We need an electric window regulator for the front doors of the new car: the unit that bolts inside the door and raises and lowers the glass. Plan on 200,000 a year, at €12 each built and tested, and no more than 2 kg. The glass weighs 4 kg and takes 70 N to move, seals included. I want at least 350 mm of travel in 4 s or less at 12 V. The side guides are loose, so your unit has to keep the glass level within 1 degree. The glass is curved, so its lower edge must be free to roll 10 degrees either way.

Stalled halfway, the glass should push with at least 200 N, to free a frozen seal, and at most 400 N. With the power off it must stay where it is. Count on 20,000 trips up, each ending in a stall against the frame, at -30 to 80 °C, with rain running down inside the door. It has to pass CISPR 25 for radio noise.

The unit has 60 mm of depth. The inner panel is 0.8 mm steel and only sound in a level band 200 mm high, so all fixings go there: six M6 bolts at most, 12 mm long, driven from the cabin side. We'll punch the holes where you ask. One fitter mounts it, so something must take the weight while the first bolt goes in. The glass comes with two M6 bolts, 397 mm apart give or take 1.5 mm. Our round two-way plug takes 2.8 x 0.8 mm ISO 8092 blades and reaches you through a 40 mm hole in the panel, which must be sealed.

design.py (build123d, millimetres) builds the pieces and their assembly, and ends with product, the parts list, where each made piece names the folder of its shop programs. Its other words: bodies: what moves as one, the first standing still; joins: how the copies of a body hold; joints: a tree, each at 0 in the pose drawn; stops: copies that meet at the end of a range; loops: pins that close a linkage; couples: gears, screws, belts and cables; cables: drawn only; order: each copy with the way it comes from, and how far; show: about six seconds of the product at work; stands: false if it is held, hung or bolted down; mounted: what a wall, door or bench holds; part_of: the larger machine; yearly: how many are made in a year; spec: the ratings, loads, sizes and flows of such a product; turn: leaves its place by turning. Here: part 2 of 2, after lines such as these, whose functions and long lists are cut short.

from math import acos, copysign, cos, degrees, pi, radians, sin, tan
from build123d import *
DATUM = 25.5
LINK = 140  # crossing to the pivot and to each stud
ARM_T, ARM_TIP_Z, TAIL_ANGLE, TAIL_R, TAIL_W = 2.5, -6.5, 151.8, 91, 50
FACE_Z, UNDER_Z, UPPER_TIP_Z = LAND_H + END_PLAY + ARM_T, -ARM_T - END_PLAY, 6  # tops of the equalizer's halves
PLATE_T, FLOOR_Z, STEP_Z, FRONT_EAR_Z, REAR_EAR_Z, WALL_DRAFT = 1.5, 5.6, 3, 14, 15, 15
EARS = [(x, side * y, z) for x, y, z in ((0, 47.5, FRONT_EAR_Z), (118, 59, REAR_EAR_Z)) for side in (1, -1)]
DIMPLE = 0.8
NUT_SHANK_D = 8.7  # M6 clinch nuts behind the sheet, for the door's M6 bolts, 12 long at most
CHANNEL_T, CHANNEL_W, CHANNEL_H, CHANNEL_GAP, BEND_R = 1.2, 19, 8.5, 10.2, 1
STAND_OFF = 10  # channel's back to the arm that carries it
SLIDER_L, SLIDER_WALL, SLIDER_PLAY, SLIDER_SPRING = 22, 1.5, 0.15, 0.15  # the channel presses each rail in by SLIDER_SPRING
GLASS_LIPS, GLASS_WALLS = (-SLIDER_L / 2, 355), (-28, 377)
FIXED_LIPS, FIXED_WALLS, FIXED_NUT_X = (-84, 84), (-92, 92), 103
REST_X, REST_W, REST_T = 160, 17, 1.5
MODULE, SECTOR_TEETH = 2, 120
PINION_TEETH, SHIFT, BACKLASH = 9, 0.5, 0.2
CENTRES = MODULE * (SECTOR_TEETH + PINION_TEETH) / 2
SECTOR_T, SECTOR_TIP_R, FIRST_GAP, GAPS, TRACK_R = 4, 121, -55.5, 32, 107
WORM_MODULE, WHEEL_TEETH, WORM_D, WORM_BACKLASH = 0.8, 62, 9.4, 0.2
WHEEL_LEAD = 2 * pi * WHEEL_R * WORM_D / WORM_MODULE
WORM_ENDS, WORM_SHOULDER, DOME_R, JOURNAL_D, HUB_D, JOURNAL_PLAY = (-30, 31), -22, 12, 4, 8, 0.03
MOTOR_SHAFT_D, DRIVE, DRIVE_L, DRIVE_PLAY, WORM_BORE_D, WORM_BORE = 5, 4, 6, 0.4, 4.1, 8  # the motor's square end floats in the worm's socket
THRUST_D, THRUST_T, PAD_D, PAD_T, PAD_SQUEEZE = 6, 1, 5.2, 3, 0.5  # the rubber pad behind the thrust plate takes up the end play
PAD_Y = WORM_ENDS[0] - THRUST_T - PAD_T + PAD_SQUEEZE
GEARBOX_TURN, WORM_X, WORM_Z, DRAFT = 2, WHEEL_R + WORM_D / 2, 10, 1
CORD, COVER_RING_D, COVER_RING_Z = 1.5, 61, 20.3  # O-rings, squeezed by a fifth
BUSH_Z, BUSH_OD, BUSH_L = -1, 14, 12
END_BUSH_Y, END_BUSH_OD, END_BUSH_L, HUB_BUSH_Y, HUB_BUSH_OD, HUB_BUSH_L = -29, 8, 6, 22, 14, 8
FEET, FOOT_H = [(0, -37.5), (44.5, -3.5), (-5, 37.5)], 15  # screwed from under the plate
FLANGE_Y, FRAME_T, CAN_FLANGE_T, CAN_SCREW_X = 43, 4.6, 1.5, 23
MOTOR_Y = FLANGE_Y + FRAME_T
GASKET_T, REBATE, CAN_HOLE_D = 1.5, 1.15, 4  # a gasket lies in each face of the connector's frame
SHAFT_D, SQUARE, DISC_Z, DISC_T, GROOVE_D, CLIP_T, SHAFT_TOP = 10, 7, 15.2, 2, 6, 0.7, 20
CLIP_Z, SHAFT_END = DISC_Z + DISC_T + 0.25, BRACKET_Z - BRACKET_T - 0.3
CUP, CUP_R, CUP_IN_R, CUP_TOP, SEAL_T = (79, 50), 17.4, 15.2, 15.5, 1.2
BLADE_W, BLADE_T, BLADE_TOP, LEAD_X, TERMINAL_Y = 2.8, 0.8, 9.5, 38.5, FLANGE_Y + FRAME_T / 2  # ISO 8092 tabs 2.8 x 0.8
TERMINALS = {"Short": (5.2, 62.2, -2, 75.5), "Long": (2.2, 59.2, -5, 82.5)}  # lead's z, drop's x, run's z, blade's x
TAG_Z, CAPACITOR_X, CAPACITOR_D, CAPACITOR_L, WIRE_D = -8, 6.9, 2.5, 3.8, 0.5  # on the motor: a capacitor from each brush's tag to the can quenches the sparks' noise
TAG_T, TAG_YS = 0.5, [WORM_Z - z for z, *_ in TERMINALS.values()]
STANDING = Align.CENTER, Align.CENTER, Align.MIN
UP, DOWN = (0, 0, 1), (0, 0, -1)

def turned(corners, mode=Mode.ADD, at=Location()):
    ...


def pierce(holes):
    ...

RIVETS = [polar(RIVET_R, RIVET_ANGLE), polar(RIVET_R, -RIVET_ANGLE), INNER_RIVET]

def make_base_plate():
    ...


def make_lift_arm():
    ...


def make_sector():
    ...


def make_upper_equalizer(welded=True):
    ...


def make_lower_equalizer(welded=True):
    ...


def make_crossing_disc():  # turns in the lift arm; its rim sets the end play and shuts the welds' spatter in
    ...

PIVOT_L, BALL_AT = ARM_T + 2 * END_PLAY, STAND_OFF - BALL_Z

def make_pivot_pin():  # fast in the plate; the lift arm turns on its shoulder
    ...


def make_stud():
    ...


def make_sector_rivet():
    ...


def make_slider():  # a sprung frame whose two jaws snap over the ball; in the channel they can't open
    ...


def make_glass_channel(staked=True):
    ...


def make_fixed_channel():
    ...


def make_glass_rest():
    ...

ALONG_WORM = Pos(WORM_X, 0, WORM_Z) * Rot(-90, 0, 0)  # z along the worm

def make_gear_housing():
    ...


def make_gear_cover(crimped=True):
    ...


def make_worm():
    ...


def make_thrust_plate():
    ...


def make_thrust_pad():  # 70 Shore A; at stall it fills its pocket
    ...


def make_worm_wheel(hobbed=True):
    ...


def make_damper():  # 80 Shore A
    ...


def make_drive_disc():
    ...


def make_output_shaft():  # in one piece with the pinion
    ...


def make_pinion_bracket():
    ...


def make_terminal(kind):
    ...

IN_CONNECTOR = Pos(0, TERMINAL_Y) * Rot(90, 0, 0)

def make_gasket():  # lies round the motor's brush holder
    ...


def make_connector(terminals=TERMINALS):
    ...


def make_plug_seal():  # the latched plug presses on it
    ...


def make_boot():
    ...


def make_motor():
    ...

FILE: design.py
def make_motor_shaft():
    with BuildPart() as shaft:
        tip, flats = WORM_ENDS[1] - WORM_BORE - MOTOR_Y, DRIVE - DRIVE_PLAY  # its nose bears on the floor of the worm's socket
        square = WORM_ENDS[1] - DRIVE_L + 0.5 - MOTOR_Y
        turned([(0, tip), (1.7, tip, 0.8), (1.7, square), (MOTOR_SHAFT_D / 2, square + 0.8), (MOTOR_SHAFT_D / 2, 19.9), (0, 19.9)])
        with BuildSketch(Plane.XY.offset(square)):
            Circle(MOTOR_SHAFT_D)
            Rectangle(flats, flats, mode=Mode.SUBTRACT)
        extrude(amount=DRIVE_L + 1, mode=Mode.SUBTRACT)
    return shaft.part


def make_capacitor():  # its wires are bent to lie on the brush's tag and on the can's flange
    low, high = TAG_Z + (TAG_T + WIRE_D) / 2, -WIRE_D / 2
    with BuildPart() as capacitor:
        with BuildLine(Plane.XZ) as wire:
            FilletPolyline((-1.3, low), (0, low), (0, high), (2.5, high), radius=WIRE_D)
        with BuildSketch(Plane(wire.line @ 0, z_dir=wire.line % 0)):
            Circle(WIRE_D / 2)
        sweep()
        with Locations((0, 0, (low + high) / 2)):
            Cylinder(CAPACITOR_D / 2, CAPACITOR_L)
    return capacitor.part


def make_bush(bore, outside, length):
    with BuildPart() as bush:
        Cylinder(outside / 2, length, align=STANDING)
        pierce([(0, 0, bore)])
        chamfer(bush.edges().filter_by(GeomType.CIRCLE), 0.3)
    return bush.part


def make_nut():
    with BuildPart() as nut:
        turned([(3, -0.9), (NUT_SHANK_D / 2, -0.9), (NUT_SHANK_D / 2, 0), (5.5, 0), (5.5, 4), (3, 4)])
    return nut.part


def make_screw(d, length, head_d, head_h):  # tapping screw
    with BuildPart() as screw:
        turned([(0, -length), (0.1 * d, -length), (d / 2, 0.8 * d - length), (d / 2, 0), (head_d / 2, 0), (head_d / 2, head_h, 0.42 * head_h), (0, head_h)])
        with BuildSketch(Plane.XY.offset(head_h)):
            Rectangle(d, d / 5)
            Rectangle(d / 5, d)
        extrude(amount=-head_h / 2, mode=Mode.SUBTRACT)
    return screw.part


def make_o_ring(bore):
    with BuildPart() as ring:
        Torus((bore + CORD) / 2, CORD / 2)
    return ring.part


def make_clip():
    with BuildPart() as clip:
        with BuildSketch():
            Circle(6)
            Circle(GROOVE_D / 2, mode=Mode.SUBTRACT)
            Rectangle(7, 0.88 * GROOVE_D, align=(Align.MIN, Align.CENTER), mode=Mode.SUBTRACT)
        extrude(amount=CLIP_T)
    return clip.part


PLATE_ANGLE, ARM_ANGLE, EQUALIZER_ANGLE, FIXED_ANGLE = -40, 133.7, 69.2, -8.2
GLASS_ANGLE = (ARM_ANGLE + EQUALIZER_ANGLE) / 2 - 180
FLIP = Rot(180, 0, 0)
PLATE = Pos(0, 0, DATUM) * Rot(0, 0, PLATE_ANGLE)
OUTPUT = PLATE * Pos(CENTRES, 0)
GEARBOX = OUTPUT * Rot(0, 0, GEARBOX_TURN)
WORM, IN_MESH = GEARBOX * ALONG_WORM, Rot(0, 0, GEARBOX_TURN * WHEEL_TEETH)
ARM = Pos(0, 0, DATUM) * Rot(0, 0, ARM_ANGLE)
SECTOR = ARM * Rot(0, 0, TAIL_ANGLE) * Pos(0, 0, -ARM_T)
EQUALIZER = ARM * Pos(LINK, 0) * Rot(0, 0, EQUALIZER_ANGLE - ARM_ANGLE)
STUDS = [Pos((ARM * Pos(2 * LINK, 0, ARM_TIP_Z - ARM_T)).position) * Rot(0, 0, GLASS_ANGLE) * FLIP,
         Pos((EQUALIZER * Pos(-LINK, 0, ARM_TIP_Z - ARM_T)).position) * Rot(0, 0, GLASS_ANGLE) * FLIP,
         Pos((EQUALIZER * Pos(LINK, 0, UPPER_TIP_Z)).position) * Rot(0, 0, FIXED_ANGLE)]
SLIDERS = [stud * Pos(0, 0, STAND_OFF) * FLIP for stud in STUDS]
GLASS, FIXED = SLIDERS[0], SLIDERS[2]

if __name__ == "__main__":
    nut, stud, slider, rivet = make_nut(), make_stud(), make_slider(), make_sector_rivet()
    foot_screw, can_screw = make_screw(4.8, 16, 9.1, 4), make_screw(3.5, 16, 6.6, 2.9)
    assembly = Compound(children=[
        PLATE * make_base_plate(),  # Base plate-1
        OUTPUT * make_pinion_bracket(),  # Pinion bracket-1
        *[PLATE * Pos(x, y, z - DIMPLE - PLATE_T) * FLIP * nut for x, y, z in EARS],  # Nut
        *[FIXED * Pos(side * FIXED_NUT_X, 0, CHANNEL_T) * nut for side in (1, -1)],  # Nut
        ARM * make_lift_arm(),  # Lift arm-1
        PLATE * Pos(0, 0, FLOOR_Z - PLATE_T) * FLIP * make_pivot_pin(),  # Pivot pin-1
        SECTOR * make_sector(),  # Sector-1
        *[SECTOR * Pos(x, y, ARM_T) * rivet for x, y in RIVETS],  # Sector rivet
        EQUALIZER * make_upper_equalizer(),  # Upper equalizer-1
        EQUALIZER * Pos(0, 0, UNDER_Z) * make_crossing_disc(),  # Crossing disc-1
        EQUALIZER * Rot(0, 0, 180) * make_lower_equalizer(),  # Lower equalizer-1
        *[place * stud for place in STUDS],  # Stud
        *[place * slider for place in SLIDERS],  # Slider
        GLASS * make_glass_channel(),  # Glass channel-1
        GLASS * Pos(REST_X, 0) * make_glass_rest(),  # Glass rest-1
        FIXED * make_fixed_channel(),  # Fixed channel-1
        GEARBOX * make_gear_housing(),  # Gear housing-1
        *[GEARBOX * Pos(x, y, -PLATE_T) * FLIP * foot_screw for x, y in FEET],  # Housing screw
        GEARBOX * make_gear_cover(),  # Gear cover-1
        GEARBOX * Pos(0, 0, BUSH_Z) * make_bush(SHAFT_D, BUSH_OD, BUSH_L),  # Output bush-1
        GEARBOX * Pos(0, 0, BUSH_Z + BUSH_L + 1.05) * make_o_ring(SHAFT_D),  # Shaft O-ring-1
        GEARBOX * Pos(0, 0, COVER_RING_Z + CORD / 2) * make_o_ring(COVER_RING_D),  # Cover O-ring-1
        OUTPUT * make_output_shaft(),  # Output shaft-1
        OUTPUT * make_worm_wheel(),  # Worm wheel-1
        OUTPUT * make_damper(),  # Damper-1
        OUTPUT * make_drive_disc(),  # Drive disc-1
        OUTPUT * Pos(0, 0, CLIP_Z) * make_clip(),  # Clip-1
        WORM * Pos(0, 0, PAD_Y - PAD_SQUEEZE / 2) * make_thrust_pad(),  # Thrust pad-1
        WORM * Pos(0, 0, WORM_ENDS[0] - THRUST_T) * make_thrust_plate(),  # Thrust plate-1
        WORM * Pos(0, 0, END_BUSH_Y) * make_bush(JOURNAL_D, END_BUSH_OD, END_BUSH_L),  # Worm bush-1
        WORM * Pos(0, 0, HUB_BUSH_Y) * make_bush(HUB_D, HUB_BUSH_OD, HUB_BUSH_L),  # Hub bush-1
        WORM * IN_MESH * make_worm(),  # Worm-1
        WORM * Pos(0, 0, MOTOR_Y) * make_motor(),  # Motor-1
        WORM * IN_MESH * Pos(0, 0, MOTOR_Y) * make_motor_shaft(),  # Motor shaft-1
        *[WORM * Pos(CAPACITOR_X, y, MOTOR_Y) * make_capacitor() for y in TAG_YS],  # Capacitor
        *[WORM * Pos(side * CAN_SCREW_X, 0, MOTOR_Y + CAN_FLANGE_T) * can_screw for side in (1, -1)],  # Motor screw
        GEARBOX * make_connector(),  # Connector-1
        *[WORM * Pos(0, 0, y - (GASKET_T - REBATE) / 2) * make_gasket() for y in (FLANGE_Y, MOTOR_Y - REBATE)],  # Gasket
        GEARBOX * IN_CONNECTOR * make_terminal("Short"),  # Short terminal-1
        GEARBOX * IN_CONNECTOR * make_terminal("Long"),  # Long terminal-1
        GEARBOX * Pos(CUP) * make_plug_seal(),  # Plug seal-1
        GEARBOX * Pos(CUP) * make_boot(),  # Boot-1
    ])


def at(place, x=0, y=0, z=0):
    return list((place * Pos(x, y, z)).position)


def along(place, x=0, y=0, z=0):
    return list((place * Pos(x, y, z)).position - place.position)


def made(name, material, finish, **more):
    return {name: {"folder": name.lower().replace(" ", "_"), "material": material, "finish": finish, **more}}


def hinge(name, on, moves, place, **more):
    return {"name": name, "type": "hinge", "on": on, "moves": moves, "at": at(place), "axis": UP, **more}


def slide(name, on, moves, place, way=1, **more):
    return {"name": name, "type": "slide", "on": on, "moves": moves, "at": at(place), "axis": along(place, x=way), **more}


def put(copies, way, travel=40, **more):
    return {"put": copies.split(", "), "from": way, "travel": travel, **more}


BALL = Pos(0, 0, BALL_AT)
RATIO = WHEEL_TEETH * SECTOR_TEETH / PINION_TEETH
LIFT_RANGE = -2.5, 88.2
GLASS_SHIFT, FIXED_MIDDLE = 74, 236.5  # where the glass and the door's bolts put the channels
FIXED_TRAVEL = FIXED_NUT_X - 5.6 - SLIDER_L / 2

GLASS_TRAVEL = GLASS_LIPS[1] - SLIDER_L / 2 - (STUDS[1].position - STUDS[0].position).length - 0.1


def in_door(lift):
    """The joints with the short channel held level on the pivot's line, as its two bolts hold it."""
    rise = 180 - ARM_ANGLE - lift
    swing = 180 + rise - EQUALIZER_ANGLE - lift
    return {"motor": lift * RATIO, "glass": GLASS_SHIFT, "equalizer": swing, "swivel": 180 - FIXED_ANGLE - swing - lift,
            "fixed": FIXED_MIDDLE - 2 * LINK * cos(radians(rise))}


GALVANISED, STRONG, DULL_ZINC = "galvanised steel DX51D", "galvanised steel HX340LAD", "#969c9b zinc steel"
MOTOR = "window lift DC motor 12 V 30 W, rated 0.085 N m at 3500 rpm, stalls at 0.32 N m, with thermal cut-out, 500 N thrust pad and square shaft end"
AXIAL, BACK = along(WORM, z=1), along(WORM, z=-1)
product = {
    "name": "Cross-arm power window regulator",
    "yearly": 200000,
    "part_of": "car door",
    "stands": False,
    "mounted": ["Base plate-1"],
    "pieces": {
        **made("Base plate", GALVANISED, DULL_ZINC),
        **made("Pinion bracket", STRONG, DULL_ZINC),
        **made("Lift arm", "high-strength steel S500MC", "#a2946a yellow zinc steel"),
        **made("Sector", "case-hardening steel 16MnCr5", "#a2946a yellow zinc steel"),
        **made("Sector rivet", "cold-heading steel C10C", "#a2946a yellow zinc steel", set=True),
        **made("Pivot pin", "cold-heading steel C10C", "zinc steel", set=True),
        **made("Stud", "cold-heading steel C10C", "zinc steel", set=True),
        **made("Upper equalizer", STRONG, DULL_ZINC, set=True),
        **made("Lower equalizer", STRONG, DULL_ZINC, set=True),
        **made("Crossing disc", "cold-heading steel C10C", "steel"),
        **made("Slider", "acetal (POM)", "dark grey plastic", flexible=True),
        **made("Glass channel", STRONG, DULL_ZINC, set=True),
        **made("Glass rest", GALVANISED, DULL_ZINC),
        **made("Fixed channel", GALVANISED, DULL_ZINC),
        **made("Gear housing", "PBT-GF30", "black plastic"),
        **made("Gear cover", GALVANISED, DULL_ZINC, set=True),
        **made("Worm", "steel C45", "steel"),
        **made("Thrust plate", "spring steel", "steel"),
        **made("Thrust pad", "rubber NBR", "black rubber"),
        **made("Worm wheel", "acetal (POM)", "white plastic"),
        **made("Damper", "rubber NBR", "black rubber"),
        **made("Drive disc", "steel C45", "steel"),
        **made("Output shaft", "case-hardening steel 16MnCr5", "blackened steel"),
        **made("Connector", "PBT-GF30", "black plastic"),
        **made("Short terminal", "brass C260", "tin"),
        **made("Long terminal", "brass C260", "tin"),
        **made("Gasket", "rubber NBR", "black rubber"),
        **made("Plug seal", "silicone", "#8b9080 rubber"),
        **made("Boot", "rubber EPDM", "black rubber"),
        "Motor": {"bought": MOTOR, "material": "steel", "finish": DULL_ZINC, "grams": 230},
        "Motor shaft": {"bought": MOTOR, "material": "steel", "finish": "steel", "grams": 8},
        "Capacitor": {"bought": "axial ceramic suppression capacitor 4.7 nF 100 V X7R, 2.5 x 3.8", "material": "ceramic", "finish": "yellow plastic", "grams": 0.1},
        "Output bush": {"bought": "sintered bronze bush 10 x 14 x 12", "material": "sintered bronze SINT-A50, oil-soaked", "finish": "bronze", "grams": 5},
        "Worm bush": {"bought": "sintered bronze bush 4 x 8 x 6", "material": "sintered bronze SINT-A50, oil-soaked", "finish": "bronze", "grams": 1.5},
        "Hub bush": {"bought": "sintered bronze bush 8 x 14 x 8", "material": "sintered bronze SINT-A50, oil-soaked", "finish": "bronze", "grams": 5},
        "Shaft O-ring": {"bought": "ORING 10x1.5"},
        "Cover O-ring": {"bought": "ORING 61x1.5"},
        "Clip": {"bought": "DIN6799 6"},
        "Nut": {"bought": "CLINCH M6"},
        "Housing screw": {"bought": "TAPPING 4.8x16"},
        "Motor screw": {"bought": "TAPPING 3.5x16"},
    },
    "bodies": {
        "frame": ["Base plate-1"],
        "worm": ["Worm-1", "Motor shaft-1"],
        "output": ["Output shaft-1", "Worm wheel-1", "Damper-1", "Drive disc-1", "Clip-1"],  # the damper twists at stall
        "lift arm": ["Lift arm-1", "Sector-1", "Sector rivet-1", "Sector rivet-2", "Sector rivet-3", "Stud-1"],
        "equalizer": ["Upper equalizer-1", "Crossing disc-1", "Lower equalizer-1", "Stud-2", "Stud-3"],
        "lift slider": ["Slider-1"],
        "glass slider": ["Slider-2"],
        "fixed slider": ["Slider-3"],
        "glass channel": ["Glass channel-1", "Glass rest-1"],
        "fixed channel": ["Fixed channel-1", "Nut-5", "Nut-6"],
    },
    "joins": [
        *[[f"Nut-{n}", "Base plate-1" if n < 5 else "Fixed channel-1", "press"] for n in range(1, 7)],  # clinched: the sheet flows into the shank's undercut
        ["Pinion bracket-1", "Base plate-1", "weld"],  # a 6 mm spot weld in the middle of each foot, in a jig with pins in the pivot's and the pilot's holes
        ["Pivot pin-1", "Base plate-1", "stake"],
        *[[f"Sector rivet-{n}", piece, "stake"] for n in (1, 2, 3) for piece in ("Lift arm-1", "Sector-1")],
        ["Stud-1", "Lift arm-1", "stake"], ["Stud-2", "Lower equalizer-1", "stake"], ["Stud-3", "Upper equalizer-1", "stake"],
        ["Upper equalizer-1", "Crossing disc-1", "weld"], ["Lower equalizer-1", "Crossing disc-1", "weld"],  # four 4.5 mm projection welds on each face, in a jig
        ["Glass rest-1", "Glass channel-1", "weld"],  # two spot welds
        *[[bush, "Gear housing-1", "press"] for bush in ("Output bush-1", "Worm bush-1", "Hub bush-1")],
        ["Gear cover-1", "Gear housing-1", "crimp"],
        *[[f"Capacitor-{n}", "Motor-1", "solder"] for n in (1, 2)],  # one wire to the brush's tag, the other to the can
        ["Connector-1", "Short terminal-1", "overmould"], ["Connector-1", "Long terminal-1", "overmould"],
        ["Plug seal-1", "Connector-1", "press"], ["Boot-1", "Connector-1", "press"],  # both hold by their own stretch or squeeze
    ],
    "joints": [
        {**hinge("motor", "frame", "worm", WORM, range=[angle * RATIO for angle in LIFT_RANGE]), "axis": AXIAL},
        hinge("output", "frame", "output", OUTPUT),
        hinge("lift", "frame", "lift arm", ARM, range=LIFT_RANGE),
        hinge("equalizer", "lift arm", "equalizer", EQUALIZER, range=[-68, 179], after={"glass": GLASS_SHIFT}),
        {**hinge("glass stud", "equalizer", "glass slider", STUDS[1] * BALL, range={"tilt": [-10, 10], "lean": [-10, 10], "turn": [-180, 180]}), "type": "ball"},
        slide("glass", "glass slider", "glass channel", SLIDERS[1], -1, range=[0, GLASS_TRAVEL]),
        slide("lift slider", "glass channel", "lift slider", GLASS),
        hinge("swivel", "equalizer", "fixed slider", STUDS[2]),  # a ball too, which the door's bolts keep from tilting
        slide("fixed", "fixed slider", "fixed channel", FIXED, range=[-FIXED_TRAVEL, FIXED_TRAVEL]),
    ],
    "loops": [{"between": ["lift slider", "lift arm"], "type": "ball", "at": at(STUDS[0] * BALL)}],
    "couples": [{"follows": "output", "drive": "motor", "ratio": -1 / WHEEL_TEETH, "between": ["Worm wheel-1", "Worm-1"]},
                {"follows": "lift", "drive": "output", "ratio": -PINION_TEETH / SECTOR_TEETH, "between": ["Sector-1", "Output shaft-1"]}],
    "stops": [*[{"joint": "lift", "at": angle, "between": ["Sector-1", "Output shaft-1"]} for angle in LIFT_RANGE],
              {"joint": "glass", "at": 0, "between": ["Glass channel-1", "Slider-1"]},
              {"joint": "glass", "at": GLASS_TRAVEL, "between": ["Glass channel-1", "Slider-2"]},
              {"joint": "fixed", "at": -FIXED_TRAVEL, "between": ["Nut-5", "Slider-3"]},
              {"joint": "fixed", "at": FIXED_TRAVEL, "between": ["Nut-6", "Slider-3"]}],
    # Leads of 0.75 mm2, soldered to the terminals and the motor's tags before the motor goes into the housing
    "cables": [{"d": 1.7, "finish": colour, "through": [["frame", at(GEARBOX, WORM_X + 7, MOTOR_Y + TAG_Z, z), along(GEARBOX, x=1)],
                                                         ["frame", at(GEARBOX, LEAD_X + 1, TERMINAL_Y - BLADE_T / 2, z), AXIAL]]}
               for (z, *_), colour in zip(TERMINALS.values(), ("red plastic", "black plastic"))],
    "order": [
        put("Lift arm-1", UP),
        put("Sector-1", DOWN), put("Sector rivet-1, Sector rivet-2, Sector rivet-3", UP),
        put("Lower equalizer-1", DOWN), put("Crossing disc-1", UP), put("Upper equalizer-1", UP),
        put("Stud-1, Stud-2", DOWN), put("Stud-3", UP),
        {"group": "plate", "steps": [put("Base plate-1", UP), put("Pinion bracket-1", DOWN), put("Nut-1, Nut-2, Nut-3, Nut-4", DOWN)]},
        {"put": ["@plate"], "path": [along(PLATE, x=CENTRES - TRACK_R + 1), along(PLATE, z=40)]}, put("Pivot pin-1", DOWN),
        put("Slider-1, Slider-2", DOWN), put("Slider-3", UP),
        {"group": "glass channel", "steps": [put("Glass channel-1", UP), put("Glass rest-1", DOWN)]},
        put("@glass channel", along(GLASS, x=1), 300),
        put("Fixed channel-1", along(FIXED, x=1), 130), put("Nut-5, Nut-6", DOWN),
        {"group": "gear motor", "steps": [
            put("Gear housing-1", UP), put("Shaft O-ring-1", DOWN), put("Output bush-1", DOWN),
            *[put(copy, AXIAL, 90) for copy in ("Thrust pad-1", "Thrust plate-1", "Worm bush-1", "Worm-1", "Hub bush-1")],
            {"group": "connector", "steps": [put("Short terminal-1, Long terminal-1", UP), put("Connector-1", UP)]},  # moulded round them
            {"group": "motor", "steps": [put("Motor-1, Motor shaft-1", AXIAL), put("Capacitor-1, Capacitor-2", along(WORM, x=1)),
                                         put("Gasket-2", BACK, 90), put("@connector", BACK, 100), put("Gasket-1", BACK, 90)]},
            put("@motor", AXIAL, 100), put("Motor screw-1, Motor screw-2", AXIAL),
            put("Output shaft-1", DOWN),
            put("Worm wheel-1", UP, 25, lead=WHEEL_LEAD, at=at(OUTPUT)), put("Damper-1", UP), put("Drive disc-1", UP), put("Clip-1", along(OUTPUT, x=-1), 9),
            put("Cover O-ring-1", UP), put("Gear cover-1", UP), put("Plug seal-1", UP), put("Boot-1", UP)]},
        put("@gear motor", UP), put("Housing screw-1, Housing screw-2, Housing screw-3", DOWN),
    ],
    "spec": {"volts": 12, "watts": 60, "grams": 1650, "mates": [[f"Nut-{n}", "M6"] for n in range(1, 7)],
             "work": [{"drive": "motor", "by": "motor", "out": "lift", "travel": 90, "newtons": 70 * 2 * LINK, "rated": 85}],  # running, with 70 N of glass and seals
             "loads": [{"joint": "output", "newton_metres": 9.1}, {"on": "Slider-1", "newtons": 591, "way": [0, -1, 0]}]},  # stalled at the top, with all of it on one slider and a worm friction of 0.08
    "show": [{"move": {"glass": GLASS_SHIFT}, "seconds": 0.4}, {"move": in_door(0), "seconds": 1.2},
             *[{"move": in_door(lift), "seconds": 0.22, "steady": True} for lift in (*range(8, 88, 8), 88, *range(80, -1, -8))]],
}
